We need a powered left hand for people who come to our clinic's training sessions after losing a hand below the elbow. It should have four fingers, an opposing thumb, a wrist that bends and turns, and a forearm that plugs into the sockets we already make. Our own workshop will build and repair about 20 a year. Aim for about €1,500 a hand in materials, bought parts and outside work. Commands come by radio from the headset the group already uses.

It has to hold 1.2 kg lying on the palm, say a full bottle, and close to a fist in under a second. The wrist should bend at least 25° back and 35° forward, and turn at least 70° each way. It must know where its wrist is when switched on: no hunting about with a person attached. Keep it under 700 g with battery, 380 mm from the open end of the forearm to the fingertips, 95 mm across the palm and 70 mm across the forearm. Use is indoors and dry.

Our sockets take a round rim 60.4 mm across and 8 mm long. They also have two tongues, which need openings 12 by 8.6 mm, 19 mm deep, with centres 44.6 mm apart. Run it from a 7.4 V pack, which should last half an hour of steady gripping and charge in place from our 12 V adapters (5.5 by 2.1 mm plug). We also want to be able to swap the pack without taking the arm apart.

# The design

The bottle sizes the wrist. 1.2 kg at 98 mm from the wrist axis is 1.15 N m. I expect about 0.35 kg of hand at 70 mm, which adds 0.24. The bottle's middle stands some 35 mm off the palm, so at the worst tilt its lever is 111 mm and the total about 1.55 N m. With the wrist bent 40° and the arm turned on its side, the same load twists the forearm with about 1.4 N m.

**Where eight servos can go**

Finger servos in the forearm with tendons would lighten the hand. But tendons want the shafts across the arm, and only three 12.2 mm cases fit side by side in a 50 mm bore. With the pack and the roll servo there as well, they add 32.3 mm of length and the fourth, laid across, another 12.2. That brings a 338 mm arm to 382 mm, past the limit of 380 before the tendons have any room. The tendons would also have to cross two wrist axes. So the finger servos go in the palm.

Four in a row across the palm, at 29.7 mm each with the output, need 119 mm against the 95 allowed. I stack them in two layers on either side of a 3 mm web. Two cases, the web and two 2.1 mm shell walls take 31.6 mm of a palm 36 mm thick. Index and ring finger have the back layer, middle and little finger the front one.

A servo at every finger joint would add eight servos of 20 g and bring the mass from about 600 to 760 g. Each finger therefore has one servo, and crossed links bend the outer joints with the knuckle. These links push as well as pull, and never need re-tensioning as a cord would.

**From servo to fingertip**

A 0.59 N m servo turns a 5 mm crank. A flat rod pushes the first segment by a pin 6.5 mm from the knuckle, which gives about 0.73 N m where the ratio is least. Another 3:1 stage would press harder, but at 220°/s a 90° sweep takes 0.41 s now and would take 1.2 s then.

With the crank square to it the rod carries 0.59/0.005 = 118 N. With the finger straight the crank leans, and a stalled servo pushes with up to 295 N. Two rods must bend round parts of the back layer. On the little finger's rod the offset is 5.5 mm, so 295 × 5.5 N mm on a 3.4 by 1.5 mm section gives about 560 MPa, plus 58 MPa direct. That asks for hard spring stainless, laser-cut. The links are cut from the same sheet.

The knuckle seats carry this force into the palm. At their neck, 295 N on the knuckle pin, 7.4 mm away, bends two cheeks 4.7 mm deep and together 6.2 mm wide, which gives about 95 MPa. This is too much for plastic, so they are milled aluminium. Four M2 screws hold each one to a tapped plate in the knuckle bar.

The thumb swings on its own servo's output, with a small ball bearing at the other end of the axis. A second servo in the swinging cradle bends it through a 13 mm crank and a rod, and a bar bends the tip along with it.

**Two wrist axes with strength and a memory**

A compact servo of 1.1 N m can't hold 1.55 directly. A 12-tooth pinion on a 48-tooth gear gives 1.1 × 4 × 0.95 = 4.2 N m. At the gear's 12 mm pitch radius that is 350 N on teeth of module 0.5 and 5 mm width, or roughly 400 MPa at the root, so both gears are case-hardened steel. The range is 30° back and 40° forward, set by a hard pin in a notch. That is 280° at the servo, less than one turn, so its own encoder knows the angle at switch-on.

Roll needs gearing too. A plain 14-tooth pinion with a gear of about 7:1 has a centre distance of 28.5 mm. With half a servo and the wall outside that, the forearm grows to 75 mm, over the limit. A planetary stage with a 14-tooth sun, two 36-tooth planets and 86 inner teeth gives 7.14:1 inside a 49 mm housing, and 4.0 N m. Its planets sit in pockets of the spindle, just above the thin 35 × 44 mm bearing. The servo makes 3.2 turns over the 160° range, so its encoder alone is ambiguous. A ring magnet on the housing and a Hall sensor in the collar settle which turn it is in.

**What 20 a year and €1,500 allow**

Moulds for the large pieces make no sense at this number. Milling the palm frame and forearm from aluminium would cost both money and grams. Nylon powder prints are more even in strength, but 25 printed pieces a hand would all carry an outside supplier's price. I print them in PETG, with the layers along the bone in the fingers and from wrist to knuckles in the palm frame. Pin holes are reamed afterwards, because the 2 mm hinge pins must be tight in one piece and free in the next. Metal goes where plastic would wear, bend or creep, as in the gears, the roll bearing's seats, the links and the knuckle seats. Seven of the eight servos are one type. Fingertips and thumb have pressed rubber caps, and the flat grip pads are laser-cut from rubber sheet.

**Power and wires**

The 7.4 V, 0.7 Ah pack feeds a 6 V, 12 A converter. All eight servos stalled draw 7 × 1.3 + 1.6 = 10.7 A. The pack lies under a screwed cover on a sloping shelf and comes out through a window in the forearm. The charger sits under the shelf, with its socket in the forearm's back.

The harness climbs through a lined slot of 15.2 by 8.2 mm in the roll spindle, with a slack loop below it for the roll and another behind the wrist servo. It ends at the radio controller's board in the back of the palm, where every servo has its own socket and resettable fuse.

**Building and mending**

The forearm is wired in its back half and closed. The roll joint is built as a unit and lowered in, and the collar follows. Fingers, thumb and wrist drive are each pinned or screwed together on the bench and then go into the palm frame. The hand, still without its back shell, drops between the collar's lugs and is pinned and screwed to them. Then the harness is tied and the back shell goes on. For repair, four screws free the back shell, which opens the way to the board and the finger screws. The front layer's servos and their fingers also need the palm shell off. The hand's supply plug parts at the window.

**Check against the brief**

- Lifting 1.2 kg: met on wrist torque, 1.55 N m against 4.2 for bending and 1.4 against 4.0 for roll. The rubber's grip is to be tested; I estimate 16 N of friction at rated torque against the bottle's 11.8.
- Holding 1.2 kg steadily: missed at the worst angles. Rated torque, a third of peak, is 1.39 N m for bending and 1.33 for roll. The servos will warm up, and there is no brake. Before release the wrist needs servos that can hold 1.55/(4 × 0.95) = 0.41 N m for bending and 1.4/(7.14 × 0.95) = 0.21 N m for roll without overheating. Their room, current, mass and price have to be worked out, and the gears checked against their stall torque.
- Fist in a second: about 0.4 s by the drive's speed, to be timed.
- Wrist: met, with 30° back, 40° forward and 80° each way in roll.
- Position at switch-on: met by layout. The roll sensor has to be taught its two ends once.
- Mass: I budgeted 520 g. The pieces now add up to about 600 g, under 700, to be weighed.
- Size: met, at 338 mm long, about 85 mm across the palm and 62 mm across the forearm.
- Socket: met as drawn, with a rim of 60.4 by 8 mm and two openings of 12 by 8.6 mm, 19 mm deep, with centres 44.6 mm apart. The printed fit is to be tried in one of the clinic's sockets.
- Half an hour: eight servos at rated torque take about 8 W, and 5.2 Wh lasts 39 minutes. To be tested with an aged pack.
- Supply, charging and pack change: met by layout. The pack gives 7.4 V, the 5.5 by 2.1 mm socket feeds a charger that takes 9 to 15 V, and two screws free the pack's cover at the window. These screws bite straight into PETG, which wears with each change, so they need M2 inserts before release.
- Commands by radio: the controller is on the palm's board; its link to the headset is to be tested.
- Cost: not costed. Materials, bought parts and outside work have to be priced and added up against the €1,500 before release. Printing, one common servo and laser-cut links serve it.

Weak spots: a finger blocked straight at full stall torque would bring the palm frame to an estimated 23 MPa across its layers, and I count on only 25. The controller therefore has to hold a finger's servo to 70% of that torque while the finger is nearly straight, which leaves about 16 MPa. Whether the layers bear that over and over is to be tested on a printed frame. The index fingertip presses with only 5 to 7 N at stall. All servos stalled together would draw about 9 A from the pack, more than its 7 A fuse carries for long. If it trips, the wrist gives way under the bottle. I count on 5 A from the fuse when it is warm, so the controller has to keep the servos' summed current below 5 A through their torque limits. Even from a pack run down to 6.6 V that takes only 5 × 6/(6.6 × 0.95) = 4.8 A. Rated torque on all eight needs 10.7/3 = 3.6 A and is not cut, but some force is lost when all pull harder at once. The model still has the present servos for wrist bending and roll. Neither of the controller's two limits is in it yet; they must be programmed and proven before anyone wears the hand. Nothing is sealed, which suits the indoor, dry use asked for and no other.

design.py (build123d, millimetres) builds the pieces and their assembly, and ends with product, the parts list, where each made piece names the folder of its shop programs. Its other words: bodies: what moves as one, the first standing still; joins: how the copies of a body hold; joints: a tree, each at 0 in the pose drawn; holds_by: the pair that keeps a setting, or hand, or load; stops: copies that meet at the end of a range; loops: pins that close a linkage; couples: gears, screws, belts and cables; cables: drawn only; order: each copy with the way it comes from, and how far; show: about six seconds of the product at work; stands: false if it is held, hung or bolted down; mounted: what a wall, door or bench holds; planet: wheels on a carrier; in_place: wound, tied or threaded where it sits; yearly: how many are made in a year; spec: the ratings, loads, sizes and flows of such a product; drives: what moves each axis; tools: tool points with their payload. Part 1 of 4:

FILE: design.py
"""Robotic prosthetic left hand on a forearm: four linked fingers, an opposable thumb, a wrist that bends and rolls."""
import math
from dataclasses import dataclass
from functools import cache

from build123d import *


ROLL, WRIST, SWING = 28, 20, 10
CURL = {"index": 65, "middle": 6, "ring": 48, "little": 0}

# Fits and small fastenings
PIN = 2  # hinge pins, which a knurl of 2.12 at one end holds in the plastic; drawn plain
TIGHT, FREE, RUNNING = 1.98, 2.07, 2.03  # reamed for a pin that is pressed, one that turns in plastic, and one that turns in metal
PRESS, SLIP = 0.02, 0.03  # how tight a seat is, and how loose a gear sits on its spline
GAP, POCKET = 0.3, 0.25  # beside printed pieces that move, and round a servo
PILOT, CLEAR, HEAD_ROOM = 1.6, 2.3, 4.6  # for screws of 2 mm
INSERT_D, INSERT_L = 3, 4  # heat-set insert M2
CSK_D, NUT_T, NUT_PLAY = 4.5, 3, 0.15  # head of ISO 10642 M2; nut plates, tapped M2, and the room round them

# Micro servo, 20 g class
SERVO_L, SERVO_W, SERVO_AXIS = 22.8, 12.2, 6.1
SERVO_UP, SERVO_DOWN = 6.8, 15.9  # from the underside of the ears
EAR_SPAN, EAR_PITCH, EAR_T = 32.3, 27.8, 2.5
BOSS_D, BOSS_TOP, SPLINE_D, SPLINE_TOP = 11.6, 10.8, 4.8, 13.8
SERVO_MID = SERVO_AXIS - SERVO_L / 2
EAR_HOLES = (SERVO_MID - EAR_PITCH / 2, SERVO_MID + EAR_PITCH / 2)
LEAD_Z, LEAD_D, LEAD_SLOT, SPLINE_TEETH = 3 - SERVO_DOWN, 1.1, 3.8, 25  # the flat lead is 3.3 wide
HORN_R, HORN_W, HORN_TIP_W, HORN_LOW, HORN_TOP = 5, 7, 5, 12.4, 15.4  # short metal horn
ARM_R, ARM_LOW, ARM_TOP = 13, 13.5, 15  # the thumb's long horn

# Finger linkage: (radius, angle from the finger's line toward the palm) about each joint
SEAT_PIN, MIDDLE_PIN, FIRST_PIN, TIP_PIN, ROD_PIN = (5, 125), (4.5, -150), (4.5, 125), (5, -150), (6.5, -140)
KNUCKLE_RANGE = 90  # the linkage runs so far; an empty fist closes on the palm at about 76
FIRST_EAR_R, MIDDLE_EAR_R, ROD_BOSS_D = 6.5, 5.2, 4.4
TIP_DOME = ((0, 1), (0.48, 0.89), (0.83, 0.67), (1, 0.36))  # share of the height, and of the section
CAP_Z, CAP_WALL, RUBBER_T = 9, 1.3, 1.5  # the rubber caps of the tips, and the sheet of the flat pads
TAIL, STOP_BLOCK = 6.2, ((0, -3.4), (-2, -3.4), (-3.6, -6), (-3.6, -8.6), (0, -8.6))  # at the middle joint, the tongue's tail meets a block when straight
LINK_T, LINK_W, EYE_R, NECK_R, LANE = 1.5, 2.6, 2.3, 1.5, 2.2  # one plate to a link, in the finger's middle
ROD_W, ROD_EYE_R = 3.4, 2.8
BUSH_D, BUSH_BORE, BUSH_L, BUSH_HOLE = 2.96, 2.1, 1.9, 3  # the bush runs with 0.04 of play
SEAT_W, SEAT_HUB_R, SEAT_LEG_W = 8.4, 3.2, 16.2
SEAT_LEG_Y, SEAT_LEG_Z, SEAT_SLOT_Y = (-12, -8), (-21.2, -8.3), -10
SEAT_SCREWS, SEAT_FILLET = [(-3.2, -18.3), (3.2, -18.3), (6.1, -14.8), (-6.1, -14.8)], 3.2  # two rows, through the knuckle bar into a nut plate
SEAT_NUT_Y, SEAT_NUT_R = -17, 2
SEAT_NOSE = (3.4, -8.6, 1.2)  # y, z, radius: the bosses of a straight finger lie in the hollow above it
SERVO_OFFSET = HORN_TOP + BUSH_L / 2  # from a rod to its servo's ears


@dataclass(frozen=True)
class Size:
    """One size of finger. A section is (width, depth toward the palm, depth toward the back, corner radius)."""
    first: float
    middle: float
    tip: float
    tongue: float
    first_section: tuple
    middle_section: tuple
    tip_section: tuple
    scoops: tuple  # at the root and end of the first segment, and at the end of the middle one


LARGE = Size(38, 25, 24, 8.4, (16, 7.2, 7.4, 5), (14.4, 6.6, 7, 5.6), (13.4, 5.8, 6.6, 4.8), (13, 16, 11.5))
SMALL = Size(31, 20, 18, 6.4, (14, 6.6, 7.2, 4.6), (12.4, 6.3, 6.8, 4.2), (11.6, 5.4, 6.2, 4.2), (13, 12, 8.5))

# Palm, from the wrist axis: x toward the little finger, y toward the back, z toward the fingers
PALM_FRONT, PALM_BOTTOM, PALM_WALL, PALM_FLAT = -18, 11.5, 2.1, 0.25
PALM_ROWS = [  # z, left, right, back; radii of the corners: front left, front right, back right, back left
    (10, -23.5, 22, 15.3, 6, 6, 8, 7), (26, -29, 31.5, 17.5, 8, 13, 9, 9), (42, -35, 37, 18, 10, 17, 10, 10), (58, -39.2, 40.4, 18, 9.5, 16, 10, 9),
    (74, -40.7, 43, 18, 5.5, 8.5, 10, 9), (90, -41.3, 44, 18, 4, 7.5, 10, 9), (106, -41.5, 44, 18, 4, 7.5, 10, 9)]
ARCH, ARCH_BLEND = (-9, 105, 142), 11  # x and z of the crown, radius; how it rounds into the back
GROOVES, GROOVE_X, GROOVE_W, GROOVE_DEPTH = [(101.6, 160), (89.8, 200), (79, 220), (68.3, 260), (62.4, 260)], -6, 2.8, 1  # crown, radius
GROOVE_BRIDGES, VENTS = [(-19, 68.3), (18, 64.3)], [(-31, 72), (16, 21)]
STRIP_X, STRIP_W = (-36, 35), 2.6  # rubber strips fill the upper three grooves
BACK_VENTS, BACK_VENT = [(-18 + 4.5 * k, z) for k in range(5) for z in (42, 70)], (18, 1.6)  # over the servos
NOTCH_X, NOTCH_Z = -5, 54  # the corner that is left open for the thumb
HEEL_ROWS = [(11.5, -3, 8, 19, 4.4), (21, -2.4, 6, 15.5, 4.3), (35, -0.8, 3.5, 11, 3.8), (46, 1.4, 3.5, 10, 2.2), (52.5, -1, 8, 11, 0.2)]  # z, crest, flank, foot, height
WEB_Y, FRONT_Y, BACK_Y = (-1.8, 1.2), -8.3, 7.3  # the frame's web and the two layers of servos
KNUCKLE_Y, KNUCKLE_Z, FINGER_PITCH, MIDDLE_X, SPLAY = 6, 113, 20, -9, 6
BAR_Z, BAR_FOOT, EAR_POST = 87, (84, 80), (4.7, 13.2, 7.3)  # the knuckle bar, which reaches lower beside the middle finger's servo, and the posts under the servos' ears
POST_SCREW_L, POST_NUT = 14, (4, 1.2)  # through the post that two servos share, into a square nut DIN 562, which their cases keep from turning
INDEX_RIBS, LITTLE_RIBS, LITTLE_RIB_FOOT = [(-31.8, -29.4), (-25, -22)], [(-4.4, -1.5), (1.5, 3.7)], -50  # on the palm's side of the web, up to the bar; the second pair from the little finger's knuckle
EDGE_RIB = ((3.2, 12), (-11.2, -7.8), (-78, -32))  # a low rib beside the little finger's crank, from its knuckle
ROOT_Z, GUSSET_X, DRIVER_D = 30, (10.9, 14.2), 4.4  # the root is solid up to the servos, but for the ways of their screws
SHELL_SCREWS, SHELL_BOSS_D, SHELL_FLOOR = [(-35.8, 82), (37, 81), (-35.8, 68.4), (25.2, 24.6)], 7, 2
BOARD_Y, BOARD_T, TAIL_ROOM = 3, 1.2, (6.4, 2.2, 1.2)  # the web is relieved under the sockets, whose tails stand 2.2 out of the board
BOARD_OUTLINE = [(14.5, 29), (28.4, 29), (33.6, 40.4), (37.5, 58), (37.5, 77.2), (28.4, 77.2), (27.4, 92.6), (0, 92.6), (0, 81.4), (5, 81.4), (5, 60.5), (17, 60.5), (17, 52.6), (14.5, 52.6)]
BOARD_HOLES, LAMP = [(7.8, 63.6), (14.6, 88.9), (17.4, 31.8)], (7.5, 72)
SOCKETS = {"roll": (19.3, 37.9), "wrist": (19.3, 43.5), "swing": (28.3, 43.5), "middle": (19.3, 49.1), "thumb": (28.3, 49.1), "little": (22.4, 54.7),
           "index": (5, 84.5), "ring": (5, 90)}
SOCKET_PINS, SENSOR_SOCKET, SENSOR_SOCKET_H = 0.55, (8.2, 77.6), 4.25  # how far the pins stand off a socket's middle; JST SH for the roll's sensor
INLET = {"sense": (26.6, 36.4), "ground": (22, 32.4), "plus": (26.8, 32.4)}  # where the supply's wires are soldered in
SOCKET_H, PLUG_ROOM, WRIST_LEAD, LEAD_Y = 6, (8.4, 5), (3, 4.5), 15.1  # JST PH, whose plug of 7.8 x 4.5 passes every window
HARNESS_X, HARNESS_Y, HARNESS_W, TIE_POST_Y, TIE = 5.5, 12.2, 8.4, (9.6, 11.2), (2.5, 1)  # its groove behind the wrist servo, and its tie
WIRE_D, LANES = 1.8, {"roll": -2.5, "sense": -0.2, "plus": 1.35, "ground": 3.25}  # wire of 0.75 mm2; across the harness, where the flat lead is 3.3 wide
SENSOR_LEAD_D, SENSOR_LEAD_Y, ROLL_LEAD_Y = 0.7, 12.75, 11.8  # the sensor's lead lies on that of the roll servo
PIPE_D, PIPE_L, PIPE_HEAD = 2, 11, (2.8, 0.6)  # the lamp's light pipe
RIB_PATH, RIB_T, RIB_Y, RIB_RUN_OUT = [(-22.5, 24.4), (-22.5, 32), (-32, 54), (-32, 64.4)], 2.4, 13, 59  # x, z of a rib on the web's back
LEAD_WINDOWS = [((-0.9, 58.2), 2), ((17.7, 56.3), 0)]  # with the number of leads that lie in each when the last plug passes
GUARD_X, GUARD_Z, GUARD_ROOF = (5.8, 13.3), (38.4, 55), (4.6, 5.6)  # guards keep the leads from the ring finger's crank and rod


@dataclass(frozen=True)
class Finger:
    """Where a finger stands."""
    name: str
    size: Size
    x: float
    z: float
    splay: float
    servo: tuple  # y, z of the output
    side: int  # the case lies toward +x or -x
    end: int  # the output is at the case's upper or lower end
    rod: float
    knees: tuple = ()  # along and across the rod, where it bends round its neighbours


FINGERS = [
    Finger("index", LARGE, MIDDLE_X - FINGER_PITCH, KNUCKLE_Z, 0, (BACK_Y - KNUCKLE_Y, -48.9), 1, -1, 48.5),
    Finger("middle", LARGE, MIDDLE_X, KNUCKLE_Z, 0, (FRONT_Y - KNUCKLE_Y, -43), 1, -1, 46.5, ((10, 0.5), (27, -3.8))),
    Finger("ring", LARGE, MIDDLE_X + FINGER_PITCH, KNUCKLE_Z, 0, (BACK_Y - KNUCKLE_Y, -66.1), -1, 1, 65.7),
    Finger("little", SMALL, 32.5, 107, SPLAY, (FRONT_Y - KNUCKLE_Y, -61.8), -1, 1, 64.3, ((9, 0.5), (29, -5.5)))]

# Thumb, from its swing axis: x toward the back, y outward, z as in the palm
THUMB_AT, SWING_RANGE, THUMB_RANGE = (-18.5, -10), 90, (-5, 55)
CRADLE_HALF, CRADLE_Z, CRADLE_END, CRADLE_SWEEP = 7.7, (24.5, 49.5), -6.4, 9.6
THUMB_SERVO, THUMB_SERVO_X, THUMB_TILT, CRANK_ANGLE = (31.3, 32.2), -2.5, 20, -8
HOLDER_HALF, HAUNCH = (16.6, 7.9), (4.5, 7, 12)  # the holder's outer wall carries the arm, and swells toward it to this thickness, half length and radius
THUMB_ROOT, BAR_ROOT, ARM_HALF = (49, 53), (55.3, 47.6), 5
THUMB_L, THUMB_ANGLE, THUMB_HALF, THUMB_DEPTH, THUMB_ROD_PIN = 41.6, -51, 9, (11, 4.3), (7.9, 60)
TIP_ANGLE, THUMB_TIP_PIN = -12, (10.3, 66)
THUMB_TIP_ROWS = [(6, 16, -13, 2.4, 5), (15, 16.4, -12.6, 2.9, 6), (23, 15, -11.8, 2.3, 5.8), (30.5, 11.6, -10, 0.8, 4.6)]  # z, width, y from and to, radius
THUMB_TIP_L, THUMB_CAP_Z, PIN_RECESS, THUMB_PLATE = 34.4, 18, 4.4, (1.4, 0.4)  # how far the side plates stand proud, and their crown
THUMB_PAD, THUMB_PAD_Z, THUMB_PAD_SUNK = (6.6, 15), 17.5, 0.8
PRONG_Y, PRONG_Z = (-1.5, 3.5), (6, 10.5)  # the open thumb lies on this prong of the cradle's arm
THUMB_ROD_T, THUMB_ROD_W, THUMB_ROD_BOW = 6, 4.8, 3.3  # it lies on the plate, in line with the horn
THUMB_ROD_X = THUMB_SERVO_X - ARM_LOW + 0.2
HORN_PIN_L, ROD_PIN_L = 8, 24  # the rod's pin runs through both plates
EAR_NUT, EAR_NUT_Z = (4.2, 9), -3  # bridges the slot that lets the flexion servo's lead in
BASE_TOP, BASE_SEAT, BASE_SCREWS = 17.5, PALM_BOTTOM + 2, [(-20.6, 1.6), (-20.6, 6.6)]
PIVOT_D, PIVOT_SEAT_D, PIVOT_SEAT_L, PIVOT_TOP = 3, 7, 3, NOTCH_Z + 4.4  # bearing 683
PIVOT_FIT, PIVOT_L, PIVOT_HEAD = 2.99, 9, (4.2, 3.6)  # the pin slides through the bearing, and its head stands out for pliers

# Wrist, from its axis
WRIST_Z, WRIST_RANGE, ROLL_RANGE = 138, (-30, 40), 80
WRIST_SERVO_X, WRIST_SERVO_Z, WRIST_SERVO_HALF = (-12.3, 10.7), (-10, 24), 10
WRIST_BOSS_D, WRIST_SPLINE_D, WRIST_SPLINE_X, CASE_THREAD_L = 10, 4, (11.2, 13.5), 6.5
SPLINE_THREAD_L, SPLINE_FLUTE = 4.8, 0.25  # M2, in the middle of the two outputs that carry a gear
CHEEK_X, CHEEK_SCREWS, HOOD_SCREWS = -15, [(-7, -7), (7, -7)], [(-7, 21), (7, 21)]
SOCKET_HALF, SOCKET_Z, SOCKET_RIGHT = 12.2, (8.6, 25.4), 16.4
LUG_X, LUG_R, LUG_SEAT = (17, 23), 10.8, 21.4
LUG_HALF, LUG_SHOULDER_R, LUG_LEDGE = 13.5, 5, 7  # the lugs are broad round the dowels; the gear's seat ends in a ledge so far under the axis
MODULE, SHIFT, BACKLASH = 0.5, 0.4, 0.04  # the profile is shifted out on pinions and in on wheels
PINION_TEETH, GEAR_TEETH = 12, 48  # the servo's pinion climbs round a gear on the lug
WRIST_RATIO, PINION_Z = GEAR_TEETH / PINION_TEETH, MODULE * (PINION_TEETH + GEAR_TEETH) / 2
PINION_D, GEAR_D = MODULE * (PINION_TEETH + 2 + 2 * SHIFT), MODULE * (GEAR_TEETH + 2 - 2 * SHIFT)
PLATE_T, GEAR_W, GEAR_PCD, GEAR_ROOM, DOWEL_D, DOWEL_X = 2.5, 5, 16.4, 0.6, 3, 14.5
STOP_ANGLE, STOP_PIN_L, STOP_PLAY = -50, 14, 0.1  # one of the gear's dowels runs on into a notch of the gear plate, whose ends stop the wrist within one turn of its servo
STOP_NOTCH_R = (GEAR_PCD - DOWEL_D) / 2 - GAP
PINION_X, PINION_W, SOCKET_DEPTH, JOURNAL_D, JOURNAL_L, GEAR_SCREW_HOLE = 11.3, 7.3, (2, 2.2), 4.48, 2, 2.2  # the socket lies in the gear plate, beside the teeth that mesh
OVERARM_X, OVERARM_HALF, OVERARM_R, OVERARM_BORE, OVERARM_THROAT, THROAT_R, PILOT_DEPTH = (18.8, 21), 4, 3.4, 4.52, 20.3, 2.2, 3.7  # carries the pinion's outer end
PLATE_X = WRIST_SERVO_X[1] + PLATE_T
GEAR_X = (PLATE_X + GAP, PLATE_X + GAP + GEAR_W)
STUB_D, STUB_SHOULDER_D, STUB_L, GEAR_BORE = 4.98, 6.6, 4.8, 11  # bearing 685
GEAR_SEAT_D = GEAR_BORE - 0.01  # N7
IDLER_D, IDLER_W, IDLER_X = 10, 4, -18.4  # bearing 623
STUD_FLANGE_D, STUD_FLANGE, STUD_D, STUD_NOSE_D, STUD_THREAD, STUD_BOSS_D = 11, 1.2, 6, 5, 2, 14
STUD_PILOT, STUD_PILOT_DEPTH = 3, (2.1, 2.6)  # reamed and drilled for the shoulder screw
STUD_L, STUD_SHANK = WRIST_SERVO_X[0] - IDLER_X, WRIST_SERVO_X[0] + LUG_X[0] - GAP
COLLAR_R, COLLAR_BORE, COLLAR_FLOOR, COLLAR_HUB_R = (27.1, 27.6), 24.9, (120.2, 124.5), (18.9, 20.3)
COLLAR_ROOF = [(10, 136.5), (28, 124.6)]  # y, z

# Roll joint
RING_D, RING_OD, RING_W, RING_Z = 35, 44, 5, 110.7  # bearing 6707
BALL_D, BALL_PCD, BALLS = 2.4, 39.5, 26
SUN_TEETH, PLANET_TEETH = 14, 36  # the spindle carries two planets between the servo's sun and the teeth of the housing
HOUSING_TEETH, ORBIT_R = SUN_TEETH + 2 * PLANET_TEETH, MODULE * (SUN_TEETH + PLANET_TEETH) / 2
ROLL_RATIO, SUN_D, PLANET_D = 1 + HOUSING_TEETH / SUN_TEETH, MODULE * (SUN_TEETH + 2 + 2 * SHIFT), MODULE * (PLANET_TEETH + 2 - 2 * SHIFT)
SUN_L, SUN_SOCKET = 6.4, (2.5, 2.7)  # the socket ends under the planets
PLANET_W, PLANET_Z, PLANET_BORE, PLANET_PIN, PLANET_PIN_L, PLANET_PIN_Z, PLANET_PIN_END = 3.5, 116, 4.04, 4, 10, 112.3, 123
PLANET_PIN_HOLE = 4.1  # in the collar, with room for the scatter of the two pins' distance
SPINDLE_D, SPINDLE_FLANGE_D, SPINDLE_FLANGE, SPINDLE_L = 35.01, 37, 1.2, 10.4
SPINDLE_RECESS_D, SPINDLE_RECESS, SPINDLE_BORE, SPINDLE_PCD, SPINDLE_THREAD = 19.6, 3.7, 9.4, 30, 2.5
SPINDLE_Z, SPINDLE_ANGLES, STOP_HEAD_D = RING_Z - SPINDLE_FLANGE, (-50, -130, 50, 130), 4.5
COLLAR_SEAT, COLLAR_PILOT_D, COLLAR_LAND = SPINDLE_Z + SPINDLE_L, 35.1, RING_Z + RING_W + 0.1  # the collar stands on the spindle's face; its land only keeps the bearing from walking
SLEEVE_D, SLEEVE_BORE, SLEEVE_FLANGE, SLEEVE_EDGE, SLEEVE_L = 4, 2.7, (6, 0.8), 0.1, COLLAR_FLOOR[1] - COLLAR_SEAT  # the collar's screws are tightened on these, metal to metal
SLOT, SLOT_Y, DROP_Y, LINER, LINER_PLAY, LINER_L = (15.2, 8.2), -12, -13.8, 0.9, 0.1, 10  # the harness and its plugs pass through it, in a liner
CHANNEL_END, CHANNEL_Z, KEEPER_Y, KEEPER_SLIT = 20, (121, 123.4), (-1, 2.5), 2.2  # of the harness, in the collar's floor
HOUSING_OD, HOUSING_SKIRT_D, HOUSING_LIP_D, HOUSING_Z = 49, 44.6, MODULE * (HOUSING_TEETH - 2 - 2 * SHIFT), (104.3, 119.5)
HOUSING_SEAT_D, HOUSING_STEP, HOUSING_SCREW_Z, HOUSING_ANGLES = RING_OD - 0.01, RING_Z + 0.5, 107.3, (35, 145, 225, 315)
ROLL_SERVO_Z, ROLL_SERVO_ROOM = 102, 0.5  # the servo hangs in its carrier, clear of the forearm
CARRIER_Z, CARRIER_HALF, CARRIER_NOSE_R, CARRIER_ANGLES = (ROLL_SERVO_Z + EAR_T, SPINDLE_Z - GAP), 13, 11.2, (62, 118)  # screwed against the housing's bore, it sets the sun on the axis
CARRIER_PLAY, CARRIER_RELIEF, CARRIER_THREAD_L = 0.02, (3, 0.9), (4.4, 5)  # round the servo's case; diameter and inset of the holes in the window's corners; tapped and drilled depth
MAGNET_BORE, MAGNET_SEAT_D, MAGNET_W, SENSOR, SENSOR_AT = 47, 46.9, 2.5, (3.2, 4.2, 1.6), (22, 112)  # a ring, magnetised across, on the housing; radius and angle of the Hall sensor in the collar
EDGE = 0.4  # lead-in on turned pieces

# Forearm, from its open end
FOREARM_L, RIM_L, RIM_R, FOREARM_R = 104, 8, 30.2, (31, 27.1)
FOREARM_BORE = [(28, 0), (28, 21.5), (27.4, 21.5), (24.9, 90), (24, 90), (24, 96), (18, 102.2), (18, 109.2), (18.9, 109.2)]  # radius, z
WINDOW_Y, WINDOW_Z = -10, (22, 68.5)
MOUNT_HALF, MOUNT_Y, MOUNT_L, MOUNT_HOLE = 12, 15, 19, (6, 18, 26.6)
YOKE_HALF, YOKE_Z, POST_Y, POST_Z = 12, 89, 18, 80
JOIN_X, JOIN_Z, JOIN_FACE, JOIN_FLOOR = 24.8, 23, 21.5, 4
SWITCH_Y, SWITCH_Z, SWITCH_BLOCK, SWITCH_EARS, SWITCH_TRAVEL = 25, 60.6, (9.3, 16.8, 4.6), 19, 2.2  # its lever ends 0.6 under the skin
BATTERY, BATTERY_EDGE, BATTERY_AT, BATTERY_TILT = (30, 42, 12.5), 1.5, (3.9, 31.7), 38
TRAY_T, TRAY_HALF, PAD_T = 2.4, 10, 1
CASE_WALL, CASE_PLAY, CASE_EAR, CASE_EAR_D, CASE_EAR_T = 1.2, 0.2, (18.8, -3), 5.2, 2  # the battery's case
CONVERTER, CONVERTER_AT = (7, 24, 16), (-20.6, 0, 87)
FUSE, FUSE_AT, PAD_ANGLE = (3, 14, 11), (-24.3, 0, 72.5), -15  # fuse and plug lie on pads that are turned toward the back
PLUG, PLUG_AT = (5.2, 10.2, 20), (-25.2, 0, 55)  # XT30
BRANCH_FUSE, BRANCH_FUSE_AT, BRANCH_ANGLE = (3, 6, 8), (-24.6, 0, 72), -52  # ahead of all thin wires
RESISTOR, RESISTOR_AT = (2.5, 7, 2.5), (CONVERTER_AT[0] + CONVERTER[0], 3.5, 85.5)  # of the battery's monitor
CHARGER, CHARGER_Y = (22, 14, 4), -9  # under the battery's shelf
HAND_PLUG, HAND_PLUG_AT = (20, 5.2, 11.9), (-1, -21.6, 83.5)  # MR30
CLIP_HALF, CLIP_T, CLIP_BARB, HAND_PLUG_EDGE = 4, 1, 0.4, 1.5  # two jaws hold it above the window; it is taken out of them to be plugged
JACK_Y, JACK_Z, JACK_THREAD, JACK_PITCH, JACK_DEPTH = 27.6, 32, 8, 1, 7.6  # the charger's socket


# Plane geometry. A point is (y, z); an angle runs from +z toward -y, as a finger closes.
def polar(radius, angle, about=(0, 0)):
    return about[0] - radius * math.sin(math.radians(angle)), about[1] + radius * math.cos(math.radians(angle))


def crank_angle(pin, length, pivot, radius, side):
    """The angle of a crank about pivot whose end lies length away from pin."""
    far = math.dist(pin, pivot)
    toward = math.degrees(math.atan2(pivot[0] - pin[0], pin[1] - pivot[1]))
    return toward + side * math.degrees(math.acos((radius ** 2 + far ** 2 - length ** 2) / (2 * radius * far)))


def link_length(span, root, end):
    return math.dist(polar(*root), polar(*end, (0, span)))


def linked_angle(span, root, end, angle):
    """How far a crossed link bends the next joint when this one is bent by angle."""
    turned = crank_angle(polar(root[0], root[1] - angle), link_length(span, root, end), (0, span), end[0], 1)
    return (turned - end[1] + 180) % 360 - 180


# Sketches
def belt(plane, *wheels):
    """The outline that runs counter-clockwise round circles (u, v, radius): a negative radius is a hollow, none a sharp corner."""
    wheels = [(Vector(w[0], w[1]), w[2] if len(w) > 2 else 0) for w in wheels]
    runs = []
    for (a, ra), (b, rb) in zip(wheels, wheels[1:] + wheels[:1]):
        out = (b - a).normalized().rotate(Axis.Z, -math.degrees(math.acos((ra - rb) / (b - a).length)))
        runs.append((a + out * ra, b + out * rb))
    with BuildSketch(plane) as sketch:
        with BuildLine():
            for (start, end), (onward, _) in zip(runs, runs[1:] + runs[:1]):
                Line(start, end)
                if (onward - end).length > 1e-6:
                    TangentArc(end, onward, tangent=end - start)
        make_face()
    return sketch.sketch


def rounded(plane, *corners):
    """A polygon, counter-clockwise, through corners (u, v) or (u, v, radius)."""
    points, wheels = [Vector(c[0], c[1]) for c in corners], []
    for before, here, after, corner in zip(points[-1:] + points, points, points[1:] + points[:1], corners):
        back, on = (before - here).normalized(), (after - here).normalized()
        radius = corner[2] if len(corner) > 2 else 0
        centre = here + (back + on) * (radius / on.cross(back).length) if radius else here
        wheels.append((centre.X, centre.Y, math.copysign(radius, on.cross(back).Z)))
    return belt(plane, *wheels)


def discs(plane, diameter, *centres):
    with BuildSketch(plane) as sketch:
        with Locations(*centres):
            Circle(diameter / 2)
    return sketch.sketch


def section(z, width, y0, y1, radius):
    return rounded(Plane.XY.offset(z), (-width / 2, y0, radius), (width / 2, y0, radius), (width / 2, y1, radius), (-width / 2, y1, radius))


def dome(z, width, y0, y1, radius, height):
    """Sections that close a fingertip."""
    y = (y0 + y1) / 2
    return [section(z + height * rise, width * f, y + (y0 - y) * f, y + (y1 - y) * f, radius * f) for rise, f in TIP_DOME]


def scoop(width, z_round, z_open):
    """A U, seen from the palm, round at one end."""
    low, high = sorted((z_round, z_open))
    radius = width / 2 - 0.3
    r_low, r_high = (radius, 0) if z_round < z_open else (0, radius)
    return rounded(Plane.XZ, (-width / 2, low, r_low), (width / 2, low, r_low), (width / 2, high, r_high), (-width / 2, high, r_high))


def strip(width, *points, eyes):
    """A flat link along points, with an eye (radius, hole) at each end."""
    ends = (points[0], points[-1])
    with BuildSketch() as sketch:
        for a, b in zip(points, points[1:]):
            SlotCenterPoint(((a[0] + b[0]) / 2, (a[1] + b[1]) / 2), b, width)
        for end, (radius, hole) in zip(ends, eyes):
            with Locations(end):
                Circle(radius)
            fillet([v for line in sketch.edges().filter_by(GeomType.LINE) for v in line.vertices() if math.dist((v.X, v.Y), end) < radius + 0.01], NECK_R)
        for end, (radius, hole) in zip(ends, eyes):
            with Locations(end):
                Circle(hole / 2, mode=Mode.SUBTRACT)
    return sketch.sketch


def toothed(plane, teeth, shift, inner=False):
    """A spur gear with involute teeth of 20 degrees, the first on the plane's x axis; or the hollow of a gear with inner teeth."""
    pitch, (up, down, play) = MODULE * teeth / 2, (1.25, 1, BACKLASH) if inner else (1, 1.25, -BACKLASH)
    base, tip, root = pitch * math.cos(math.radians(20)), pitch + (up + shift) * MODULE, pitch - (down - shift) * MODULE
    thickness = MODULE * (math.pi / 2 + 2 * shift * math.tan(math.radians(20))) + play
    involute = lambda r: math.tan(math.acos(base / r)) - math.acos(base / r)
    half = lambda r: math.degrees(thickness / (2 * pitch) + involute(pitch) - involute(max(r, base)))
    radii = [max(base, root) + (tip - max(base, root)) * (k / 5) ** 1.5 for k in range(6)]
    flank = lambda side, rs: [Vector(r, 0).rotate(Axis.Z, side * half(r)) for r in rs]
    with BuildSketch() as tooth:
        with BuildLine():
            for side in (-1, 1):
                Spline(flank(side, radii))
            ThreePointArc(*flank(-1, [tip]), (tip, 0), *flank(1, [tip]))
            Polyline(*flank(1, [radii[0], root - MODULE]), *flank(-1, [root - MODULE, radii[0]]))
        make_face()
    with BuildSketch(plane) as wheel:
        Circle(root)
        with PolarLocations(0, teeth):
            add(tooth.sketch)
    return wheel.sketch


def spline(z, diameter):
    """The section of a servo's output."""
    return rounded(Plane.XY.offset(z), *[polar(diameter / 2 - SPLINE_FLUTE * (k % 2), 180 * k / SPLINE_TEETH) for k in range(2 * SPLINE_TEETH)])


def harness_slot(z, inset=0):
    with BuildSketch(Plane.XY.offset(z)) as slot:
        with Locations((0, SLOT_Y)):
            SlotOverall(SLOT[0] - 2 * inset, SLOT[1] - 2 * inset)
    return slot.sketch


# Features of the part that is being built
def block(x, y, z, mode=Mode.ADD, at=Location()):
    with Locations(at * Pos(sum(x) / 2, sum(y) / 2, sum(z) / 2)):
        Box(abs(x[1] - x[0]), abs(y[1] - y[0]), abs(z[1] - z[0]), mode=mode)


def peg(at, diameter, z, mode=Mode.ADD):
    with Locations(at * Pos(0, 0, sum(z) / 2)):
        Cylinder(diameter / 2, abs(z[1] - z[0]), mode=mode)


def bore(at, diameter, z):
    peg(at, diameter, z, Mode.SUBTRACT)


def countersink(at, diameter):
    with Locations(at):
        Cone(0, diameter / 2, diameter / 2, align=(Align.CENTER, Align.CENTER, Align.MAX), mode=Mode.SUBTRACT)


def lead_in(at, diameter, edge=EDGE):
    with Locations(at):
        Cone(diameter / 2 - 0.1, diameter / 2 + edge, edge + 0.1, align=(Align.CENTER, Align.CENTER, Align.MAX), mode=Mode.SUBTRACT)


def across(sketch, width, mode=Mode.SUBTRACT):
    extrude(sketch, width / 2, both=True, mode=mode)


def cross_holes(diameter, width, *centres, edge=EDGE):
    """Pin holes across a piece of that width, with a lead-in on the side where the pins go in."""
    across(discs(Plane.YZ, diameter, *centres), 30)
    for point in centres:
        lead_in(on_x(width / 2, point), diameter, edge)


def flare(width, z, way):
    """Widens a fork toward its mouth at z."""
    half = width / 2
    across(rounded(Plane.XZ, *[(-half, z - 1.5 * way), (half, z - 1.5 * way), (half + EDGE, z), (-half - EDGE, z)][::way]), 30)


def both_sides(sketch, inner, outer, mode=Mode.SUBTRACT):
    for side in (-1, 1):
        extrude(Pos(side * inner, 0, 0) * sketch, outer - inner, dir=(side, 0, 0), mode=mode)


def turned(*profile):
    revolve(rounded(Plane.XZ, *profile), Axis.Z)


# Places
def facing(origin, way, x_dir=None):
    """A place whose z points along way."""
    return Plane(origin=origin, z_dir=way, x_dir=x_dir).location


def lying(start, end, x=0):
    """A flat link or horn in a plane across x, from start toward end."""
    return facing((x, *start), (1, 0, 0), (0, end[0] - start[0], end[1] - start[1]))


def on_x(x, point, way=1):
    return facing((x, *point), (way, 0, 0), (0, 1, 0))


def upright(x):
    """A place on the wrist's axis, with its z along it and its x toward the fingers."""
    return facing((x, 0, 0), (1, 0, 0), (0, 0, 1))


def on_y(y, point, way=1):
    return facing((point[0], y, point[1]), (0, way, 0), (1, 0, 0))


FLIP = Rot(180, 0, 0)
FOREARM = Rot(0, 0, ROLL)
HAND = Pos(0, 0, WRIST_Z) * Rot(WRIST, 0, 0)
THUMB = HAND * Pos(*THUMB_AT, 0) * Rot(0, 0, 90 + SWING)
SWING_SERVO = facing((0, 0, CRADLE_Z[0] + SERVO_UP), (0, 0, -1), (0, -1, 0))
FLEX_SERVO = facing((THUMB_SERVO_X, *THUMB_SERVO), (-1, 0, 0), (0, *polar(-1, THUMB_TILT)))
SWING_HORN = facing((*THUMB_AT, CRADLE_Z[0] + SERVO_UP), (0, 0, -1), (0, 1, 0))
ROLL_SERVO = Pos(0, 0, ROLL_SERVO_Z) * Rot(0, 0, -90)
LIGHT_PIPE = on_y(PALM_ROWS[-1][3] - PIPE_HEAD[1], LAMP)
TRAY = Pos(0, *BATTERY_AT) * Rot(BATTERY_TILT, 0, 0)
PADS, BRANCH_PAD = Rot(0, 0, PAD_ANGLE), Rot(0, 0, BRANCH_ANGLE)
SENSOR_PLACE = Rot(0, 0, SENSOR_AT[1]) * Pos(SENSOR_AT[0], 0, CHANNEL_Z[0])
SWITCH, JACK = on_y(SWITCH_Y, (0, SWITCH_Z)), on_y(JACK_Y, (0, JACK_Z))
CASE_EARS = [Pos(side * CASE_EAR[0], CASE_EAR[1], 0) for side in (-1, 1)]
THUMB_END = polar(THUMB_L, THUMB_ANGLE, THUMB_ROOT)
THUMB_CRANK = polar(ARM_R, CRANK_ANGLE, THUMB_SERVO)
THUMB_PULL = polar(THUMB_ROD_PIN[0], THUMB_ROD_PIN[1] + THUMB_ANGLE, THUMB_ROOT)
BAR_END = polar(THUMB_TIP_PIN[0], THUMB_TIP_PIN[1] + TIP_ANGLE, THUMB_END)
THUMB_FIRST = THUMB * Pos(0, *THUMB_ROOT) * Rot(THUMB_ANGLE, 0, 0)
THUMB_PAD_PLACE = on_y(THUMB_PAD_SUNK - THUMB_DEPTH[0], (0, THUMB_PAD_Z), -1)
THUMB_TIP = THUMB * Pos(0, *THUMB_END) * Rot(TIP_ANGLE, 0, 0)
SPINDLE_SCREWS = [Rot(0, 0, a) * Pos(SPINDLE_PCD / 2, 0, 0) for a in SPINDLE_ANGLES]
ORBITS = [Pos(side * ORBIT_R, 0, 0) for side in (1, -1)]
SUN = Pos(0, 0, ROLL_SERVO_Z) * Rot(0, 0, ROLL * (1 - ROLL_RATIO) + 180 / SUN_TEETH)
PLANET = Pos(0, 0, PLANET_Z) * Rot(0, 0, ROLL * HOUSING_TEETH / PLANET_TEETH)
HOUSING_SCREWS, CARRIER_SCREWS = ([Rot(0, 0, a) * on_x(0, (0, HOUSING_SCREW_Z)) for a in angles] for angles in (HOUSING_ANGLES, CARRIER_ANGLES))
CASE_THREADS = [on_x(x, point, way) for x, way in zip(WRIST_SERVO_X, (1, -1)) for point in CHEEK_SCREWS + HOOD_SCREWS]
GEAR_SCREWS, GEAR_DOWELS = ([polar(GEAR_PCD / 2, a) for a in angles] for angles in ((-90, 50, 180), (STOP_ANGLE, 90)))
PINION = HAND * on_x(0, (0, PINION_Z)) * Rot(0, 0, WRIST_RATIO * (WRIST - 180 / GEAR_TEETH) - 90)


def knuckle(finger):
    return Pos(finger.x, KNUCKLE_Y, finger.z) * Rot(0, finger.splay, 0)


def servo_place(finger):
    return knuckle(finger) * facing((finger.side * SERVO_OFFSET, *finger.servo), (-finger.side, 0, 0), (0, 0, finger.end))


def own_ears(finger):
    """The ears that have a screw of their own: the servos of index and ring finger share the post between them."""
    return EAR_HOLES[:1] if finger.name in ("index", "ring") else EAR_HOLES


class Posed:
    """A finger's pins and pieces at its curl, worked out from the linkage."""

    def __init__(self, finger):
        size, self.finger, self.name, self.at = finger.size, finger, finger.name, HAND * knuckle(finger)
        first = CURL[finger.name]
        middle = first + linked_angle(size.first, SEAT_PIN, MIDDLE_PIN, first)
        tip = middle + linked_angle(size.middle, FIRST_PIN, TIP_PIN, middle - first)
        self.middle_joint = polar(size.first, first)
        self.end_joint = polar(size.middle, middle, self.middle_joint)
        self.seat_pin = polar(*SEAT_PIN)
        self.rod_pin = polar(ROD_PIN[0], ROD_PIN[1] + first)
        self.first_pin = polar(FIRST_PIN[0], FIRST_PIN[1] + first, self.middle_joint)
        self.middle_pin = polar(MIDDLE_PIN[0], MIDDLE_PIN[1] + middle, self.middle_joint)
        self.tip_pin = polar(TIP_PIN[0], TIP_PIN[1] + tip, self.end_joint)
        crank = crank_angle(self.rod_pin, finger.rod, finger.servo, HORN_R, -1)
        self.crank_pin = polar(HORN_R, crank, finger.servo)
        self.first = self.at * Rot(first, 0, 0)
        self.middle = self.at * Pos(0, *self.middle_joint) * Rot(middle, 0, 0)
        self.tip = self.at * Pos(0, *self.end_joint) * Rot(tip, 0, 0)
        self.link = self.at * lying(self.seat_pin, self.middle_pin)
        self.tip_link = self.at * lying(self.first_pin, self.tip_pin)
        self.rod = self.at * lying(self.rod_pin, self.crank_pin)
        self.servo = HAND * servo_place(finger)
        self.horn = self.at * facing((finger.side * SERVO_OFFSET, *finger.servo), (-finger.side, 0, 0), (0, *polar(1, crank)))

    def dowel(self, point, length):
        return self.at * on_x(-length / 2, point)


# Fingers
def barrel(shape, z0, z1):
    width, volar, dorsal, radius = shape
    extrude(section(z0, width, -volar, dorsal, radius), z1 - z0, dir=(0, 0, 1))


def shoulders(size, ear_r, lean):
    """Cuts a segment's root back to its tongue, clear of the fork before it."""
    both_sides(belt(Plane.YZ, (-10, -10), (10, -10), (10, ear_r - 3), (0, 0, ear_r + 0.4), (-10, ear_r + lean)), size.tongue / 2, 10)


def first_segment(size):
    length, fork, root_fork = size.first, size.tongue + 2 * GAP, SEAT_W + 2 * GAP
    rod_pin, closed = polar(*ROD_PIN), polar(SEAT_PIN[0], SEAT_PIN[1] - KNUCKLE_RANGE)
    with BuildPart() as segment:
        barrel(size.first_section, -10, length + 8)
        across(belt(Plane.YZ, (*rod_pin, 2.6), (10, 4), (10, length - 14), (0, length, FIRST_EAR_R), (-10, length - 14), (-10, 7), (*closed, -1.4), (0, 0, 3.4)), 30, Mode.INTERSECT)
        extrude(section(0, fork, -5.2, 5.6, 2), length, dir=(0, 0, 1), mode=Mode.SUBTRACT)  # hollow
        block((-LANE / 2, LANE / 2), (-5.6, 0), (0, length), Mode.SUBTRACT)
        block((-root_fork / 2, root_fork / 2), (-10, 10), (-12, -1.5), Mode.SUBTRACT)  # fork at the knuckle
        block((-root_fork / 2, root_fork / 2), (-1, 4), (-2, 5.2), Mode.SUBTRACT)
        block((-fork / 2, fork / 2), (-10, 10), (length - 5.5, length + 10), Mode.SUBTRACT)  # fork at the middle joint
        extrude(scoop(root_fork, size.scoops[0], -5), 10, dir=(0, -1, 0), mode=Mode.SUBTRACT)
        extrude(scoop(fork, length - size.scoops[1], length), 10, dir=(0, -1, 0), mode=Mode.SUBTRACT)
        both_sides(discs(Plane.YZ, ROD_BOSS_D, rod_pin), LANE / 2, root_fork / 2 + 0.2, Mode.ADD)  # bosses beside the push rod
        both_sides(rounded(Plane.YZ, *[(y, length + z) for y, z in STOP_BLOCK]), LANE / 2, fork / 2 + 0.2, Mode.ADD)
        flare(fork, length + FIRST_EAR_R, 1)
        cross_holes(TIGHT, size.first_section[0], (0, 0), rod_pin, (0, length), polar(*FIRST_PIN, (0, length)), edge=0.7)
    return segment.part


def middle_segment(size):
    length, fork, link_pin = size.middle, size.tongue + 2 * GAP, polar(*MIDDLE_PIN)
    closed = polar(FIRST_PIN[0], FIRST_PIN[1] - linked_angle(size.first, SEAT_PIN, MIDDLE_PIN, KNUCKLE_RANGE))
    with BuildPart() as segment:
        barrel(size.middle_section, -8, length + 8)
        across(belt(Plane.YZ, (*link_pin, 2.3), (9, 2), (9, length - 12), (0, length, MIDDLE_EAR_R), (-9, length - 10), (-9, 7.4), (*closed, -1.4), (0, 0, 2.8), (0, -3), (0, -TAIL)), 30, Mode.INTERSECT)
        shoulders(size, FIRST_EAR_R, 3.8)
        block((-LANE / 2, LANE / 2), (-5.1, 5.4), (-10, length), Mode.SUBTRACT)  # lane of the links
        block((-LANE / 2, LANE / 2), (0, 10), (-10, 1), Mode.SUBTRACT)
        block((-fork / 2, fork / 2), (-10, 10), (length - 7.7, length + 10), Mode.SUBTRACT)  # fork at the end joint
        extrude(scoop(fork, length - size.scoops[2], length), 10, dir=(0, -1, 0), mode=Mode.SUBTRACT)
        flare(fork, length + MIDDLE_EAR_R, 1)
        cross_holes(FREE, size.tongue, (0, 0))
        cross_holes(TIGHT, size.tongue, link_pin)
        cross_holes(TIGHT, size.middle_section[0], (0, length))
    return segment.part


def tip_end(size, inset):
    """The end of a finger, or the core that lies inset within its cap."""
    (width, volar, dorsal, radius), crown = size.tip_section, size.tip / 5
    width, volar, dorsal, radius = width - 2 * inset, volar - inset, dorsal - inset, radius - inset
    end = (width - 1.2, 1 - volar, dorsal - 0.8, radius - 0.5)
    with BuildPart() as form:
        loft([section(CAP_Z, width, -volar, dorsal, radius), section(size.tip - crown, *end)])
        loft(dome(size.tip - crown, *end, crown - inset))
    return form.part


def fingertip(size):
    link_pin = polar(*TIP_PIN)
    with BuildPart() as tip:
        barrel(size.tip_section, -8, CAP_Z)
        across(belt(Plane.YZ, (*link_pin, 2.3), (9, 3), (9, 30), (-9, 30), (-9, 7), (0, 0, 3.6)), 30, Mode.INTERSECT)
        shoulders(size, MIDDLE_EAR_R + 0.2, 2.6)
        add(tip_end(size, CAP_WALL))
        block((-LANE / 2, LANE / 2), (-10, 10), (-10, 8.5), Mode.SUBTRACT)
        cross_holes(FREE, size.tongue, (0, 0))
        cross_holes(TIGHT, size.tongue, link_pin)
    return tip.part


def tip_cap(size):
    with BuildPart() as cap:
        add(tip_end(size, 0))
        add(tip_end(size, CAP_WALL), mode=Mode.SUBTRACT)
    return cap.part


def make_finger_first_segment():
    return first_segment(LARGE)


def make_finger_middle_segment():
    return middle_segment(LARGE)


def make_fingertip():
    return fingertip(LARGE)


def make_fingertip_cap():
    return tip_cap(LARGE)


def make_little_finger_first_segment():
    return first_segment(SMALL)


def make_little_finger_middle_segment():
    return middle_segment(SMALL)


def make_little_fingertip():
    return fingertip(SMALL)


def make_little_fingertip_cap():
    return tip_cap(SMALL)


def link(length):
    with BuildPart() as plate:
        across(strip(LINK_W, (0, 0), (length, 0), eyes=[(EYE_R, RUNNING)] * 2), LINK_T, Mode.ADD)
    return plate.part


def push_rod(finger):
    with BuildPart() as plate:
        across(strip(ROD_W, (0, 0), *finger.knees, (finger.rod, 0), eyes=[(EYE_R, RUNNING), (ROD_EYE_R, BUSH_HOLE)]), LINK_T, Mode.ADD)
    return plate.part


def make_long_link():
    return link(link_length(LARGE.first, SEAT_PIN, MIDDLE_PIN))


def make_short_link():
    return link(link_length(LARGE.middle, FIRST_PIN, TIP_PIN))


def make_little_long_link():
    return link(link_length(SMALL.first, SEAT_PIN, MIDDLE_PIN))


def make_little_short_link():
    return link(link_length(SMALL.middle, FIRST_PIN, TIP_PIN))


def make_index_rod():
    return push_rod(FINGERS[0])


def make_middle_rod():
    return push_rod(FINGERS[1])


def make_ring_rod():
    return push_rod(FINGERS[2])


def make_little_rod():
    return push_rod(FINGERS[3])


def make_rod_bush():
    with BuildPart() as bush:
        peg(Location(), BUSH_D, (0, BUSH_L))
        bore(Location(), BUSH_BORE, (0, BUSH_L))
    return bush.part


def seat_corners():
    (front, back), (low, high), pin = SEAT_LEG_Y, SEAT_LEG_Z, polar(*SEAT_PIN)
    hollow = polar(SEAT_FILLET - ROD_BOSS_D / 2, ROD_PIN[1] + 90, polar(*ROD_PIN))
    return [(front, low, 0), (back, low, 0), (back + SEAT_FILLET, -15, -SEAT_FILLET), SEAT_NOSE, (*hollow, -SEAT_FILLET), (0, 0, SEAT_HUB_R), (*pin, 2.5),
            (pin[0] - 2.6 - SEAT_FILLET, high + SEAT_FILLET, -SEAT_FILLET), (front, high, 0)]


def make_knuckle_seat():
    with BuildPart() as seat:
        across(belt(Plane.YZ, *seat_corners()), SEAT_LEG_W, Mode.ADD)
        both_sides(rounded(Plane.YZ, (SEAT_LEG_Y[1], -20), (6, -20), (6, 6), (SEAT_LEG_Y[1], 6)), SEAT_W / 2, SEAT_LEG_W)  # cheeks
        block((-LANE / 2, LANE / 2), (SEAT_SLOT_Y, 6), (SEAT_LEG_Z[0], 6), Mode.SUBTRACT)
        cross_holes(RUNNING, SEAT_W, (0, 0), edge=GAP)
        cross_holes(TIGHT, SEAT_W, polar(*SEAT_PIN), edge=GAP)
        for point in SEAT_SCREWS:
            bore(on_y(0, point), CLEAR, SEAT_LEG_Y)
    return seat.part


def make_seat_nut_plate():
    with BuildPart() as plate:
        extrude(belt(Plane.XY, *[(x, z, SEAT_NUT_R) for x, z in SEAT_SCREWS]), NUT_T, dir=(0, 0, 1))
        for x, z in SEAT_SCREWS:
            bore(Pos(x, z, 0), 2, (0, NUT_T))
    return plate.part


# Palm
@cache
def palm_skin(inset=0.0):
    """The palm's outer body, or the room that lies inset within it."""
    front = PALM_FRONT + inset
    with BuildPart() as skin:
        loft([rounded(Plane.XY.offset(z), (x0 + inset, front - PALM_FLAT, r[0] - inset), (x1 - inset, front - PALM_FLAT, r[1] - inset),
                      (x1 - inset, back - inset, r[2] - inset), (x0 + inset, back - inset, r[3] - inset)) for z, x0, x1, back, *r in PALM_ROWS])
        crown, rear = ARCH[2] - inset, PALM_ROWS[-1][3] + 0.6 - inset
        revolve(Pos(ARCH[0], 0, ARCH[1] - ARCH[2]) * rounded(Plane.XY, (20, front), (crown, front), (crown, rear, ARCH_BLEND - inset), (20, rear)),
                Axis((ARCH[0], 0, ARCH[1] - ARCH[2]), (0, -1, 0)), 180, mode=Mode.INTERSECT)
        block((-50, 50), (-30, 30), (0, PALM_BOTTOM + inset), Mode.SUBTRACT)
    return skin.part

def shell_bosses(y):
    with BuildPart() as bosses:
        for point in SHELL_SCREWS:
            peg(on_y(0, point), SHELL_BOSS_D, y)
            block((point[0], math.copysign(50, point[0])), y, (point[1] - SHELL_BOSS_D / 2, point[1] + SHELL_BOSS_D / 2))  # joins it to the wall
        add(palm_skin(PALM_WALL / 2), mode=Mode.INTERSECT)
    return bosses.part


def gear_room():
    """Clears the wrist's gear, and the way of its pinion and overarm."""
    half = OVERARM_HALF + GAP
    block((PLATE_X, OVERARM_X[1] + GAP), (-half, half), (0, WRIST_SERVO_Z[1] + POCKET), Mode.SUBTRACT)
    bore(on_x(PLATE_X, (0, 0)), GEAR_D + 2 * GEAR_ROOM, (0, GEAR_W + GEAR_ROOM))
    bore(on_x(PINION_X + PINION_W + JOURNAL_L, (0, PINION_Z)), HEAD_ROOM, (0, 1.6 + GAP))  # for the head of the pinion's screw


def heel_section(z, crest, flank, foot, height):
    """A round crest beside the thumb, which falls in a hollow blend to the palm."""
    top, edge, sunk = PALM_FRONT - height, NOTCH_X - 0.2, PALM_FRONT + 0.6
    with BuildSketch(Plane.XY.offset(z)) as heel:
        with BuildLine():
            Bezier((edge, sunk), (edge, PALM_FRONT - height / 3), (crest - 2, top), (crest, top))
            Bezier((crest, top), (flank, top), (flank, PALM_FRONT), (foot + 2, PALM_FRONT + 0.15))
            Polyline((foot + 2, PALM_FRONT + 0.15), (foot + 2, sunk), (edge, sunk))
        make_face()
    return heel.sketch


def palm_strip(radius):
    """A rubber strip for a groove of that radius, with its crown at the origin."""
    with BuildPart() as pad:
        with BuildSketch():
            with Locations((0, -radius)):
                Circle(radius + STRIP_W / 2)
                Circle(radius - STRIP_W / 2, mode=Mode.SUBTRACT)
            with Locations((sum(STRIP_X) / 2 - GROOVE_X, 0)):
                Rectangle(STRIP_X[1] - STRIP_X[0], 40, mode=Mode.INTERSECT)
        extrude(amount=RUBBER_T)
    return pad.part


def make_upper_palm_strip():
    return palm_strip(GROOVES[0][1])


def make_middle_palm_strip():
    return palm_strip(GROOVES[1][1])


def make_lower_palm_strip():
    return palm_strip(GROOVES[2][1])


def make_palm_shell():
    face, pivot_end = Plane.XZ.offset(-PALM_FRONT - GROOVE_DEPTH), NOTCH_Z + PIVOT_SEAT_L + PIVOT_HEAD[1]
    with BuildPart() as shell:
        add(palm_skin())
        add(palm_skin(PALM_WALL), mode=Mode.SUBTRACT)
        block((-50, 50), (0, 30), (0, 120), Mode.SUBTRACT)
        for crown, radius in GROOVES:
            with BuildSketch(face):
                with Locations((GROOVE_X, crown - radius)):
                    Circle(radius + GROOVE_W / 2)
                    Circle(radius - GROOVE_W / 2, mode=Mode.SUBTRACT)
                with Locations((0, crown)):
                    Rectangle(100, 40, mode=Mode.INTERSECT)
                with Locations(*GROOVE_BRIDGES):
                    Circle(2.4, mode=Mode.SUBTRACT)
            extrude(amount=2, mode=Mode.SUBTRACT)
        block((NOTCH_X - 1, 21), (PALM_FRONT - 1, PALM_FRONT + 0.4), (NOTCH_Z - 1.2, NOTCH_Z - 0.2), Mode.SUBTRACT)  # crease above the heel
        loft([heel_section(*row) for row in HEEL_ROWS[:-1]])
        loft([heel_section(*row) for row in HEEL_ROWS[-2:]])
        block((-50, NOTCH_X), (-30, 1), (0, NOTCH_Z), Mode.SUBTRACT)
        block((-10, SOCKET_RIGHT + GAP), (PALM_FRONT + PALM_WALL + 0.1, 1), (0, PALM_BOTTOM + 4), Mode.SUBTRACT)  # for the wrist
        gear_room()
        block((THUMB_AT[0] - 2.5, THUMB_AT[0] + 2.5), (PALM_FRONT + 1.5, THUMB_AT[1] + 2), (pivot_end + GAP, pivot_end + 2.3))  # keeps the thumb's pivot in
        for finger in FINGERS:
            block((-SEAT_LEG_W / 2 - GAP, SEAT_LEG_W / 2 + GAP), (SEAT_LEG_Y[0] - GAP, 0), (-16, 0), Mode.SUBTRACT, knuckle(finger))
        block((FINGERS[0].x, FINGERS[3].x), (KNUCKLE_Y + SEAT_LEG_Y[0] - GAP, 1), (BAR_Z, KNUCKLE_Z), Mode.SUBTRACT)  # between the seats, the frame closes the palm
        add(shell_bosses((PALM_FRONT, WEB_Y[0])))
        for point in SHELL_SCREWS:
            bore(on_y(WEB_Y[0], point), INSERT_D, (-INSERT_L - 1.5, 0))
        for point in VENTS:
            bore(on_y(PALM_FRONT, point), 1.6, (-5, PALM_WALL + 0.3))
    return shell.part


def make_back_shell():
    with BuildPart() as shell:
        add(palm_skin())
        add(palm_skin(PALM_WALL), mode=Mode.SUBTRACT)
        block((-50, 50), (-30, 0), (0, 120), Mode.SUBTRACT)
        block((CHEEK_X - GAP, SOCKET_RIGHT + GAP), (-1, SOCKET_HALF + GAP), (0, PALM_BOTTOM + 5), Mode.SUBTRACT)  # for the wrist
        block((HARNESS_X - HARNESS_W / 2 - 0.6, HARNESS_X + HARNESS_W / 2 + 0.6), (4, HARNESS_Y + 1.4), (0, PALM_BOTTOM + 5), Mode.SUBTRACT)  # and its harness
        gear_room()
        block((-50, 0), (-1, 10.2), (0, BASE_TOP + GAP), Mode.SUBTRACT)
        for finger in FINGERS:
            block((-SEAT_W / 2 - GAP, SEAT_W / 2 + GAP), (-10, 14), (-15, 0), Mode.SUBTRACT, knuckle(finger))
        bore(knuckle(FINGERS[3]) * on_x(0, (0, 0)), 2 * (ROD_PIN[0] + 3), (-7.5, 7.5))
        add(shell_bosses((WEB_Y[1], 20)))
        for point in SHELL_SCREWS:
            bore(on_y(WEB_Y[1], point), CLEAR, (0, SHELL_FLOOR))
            bore(on_y(WEB_Y[1], point), HEAD_ROOM, (SHELL_FLOOR, 20))
        with BuildSketch(Plane.XZ.offset(-LEAD_Y)):
            with Locations(*BACK_VENTS):
                SlotOverall(*BACK_VENT, rotation=90)
        extrude(amount=-5, mode=Mode.SUBTRACT)
        bore(LIGHT_PIPE, PIPE_D + 0.2, (-PALM_WALL - 1, 0))
        bore(LIGHT_PIPE, PIPE_HEAD[0] + 0.2, (0, 2))
    return shell.part


def wrist_servo_outline(x, top):
    return rounded(Plane.YZ.offset(x), (-WRIST_SERVO_HALF, WRIST_SERVO_Z[0], 3), (WRIST_SERVO_HALF, WRIST_SERVO_Z[0], 3), (WRIST_SERVO_HALF, *top), (-WRIST_SERVO_HALF, *top))
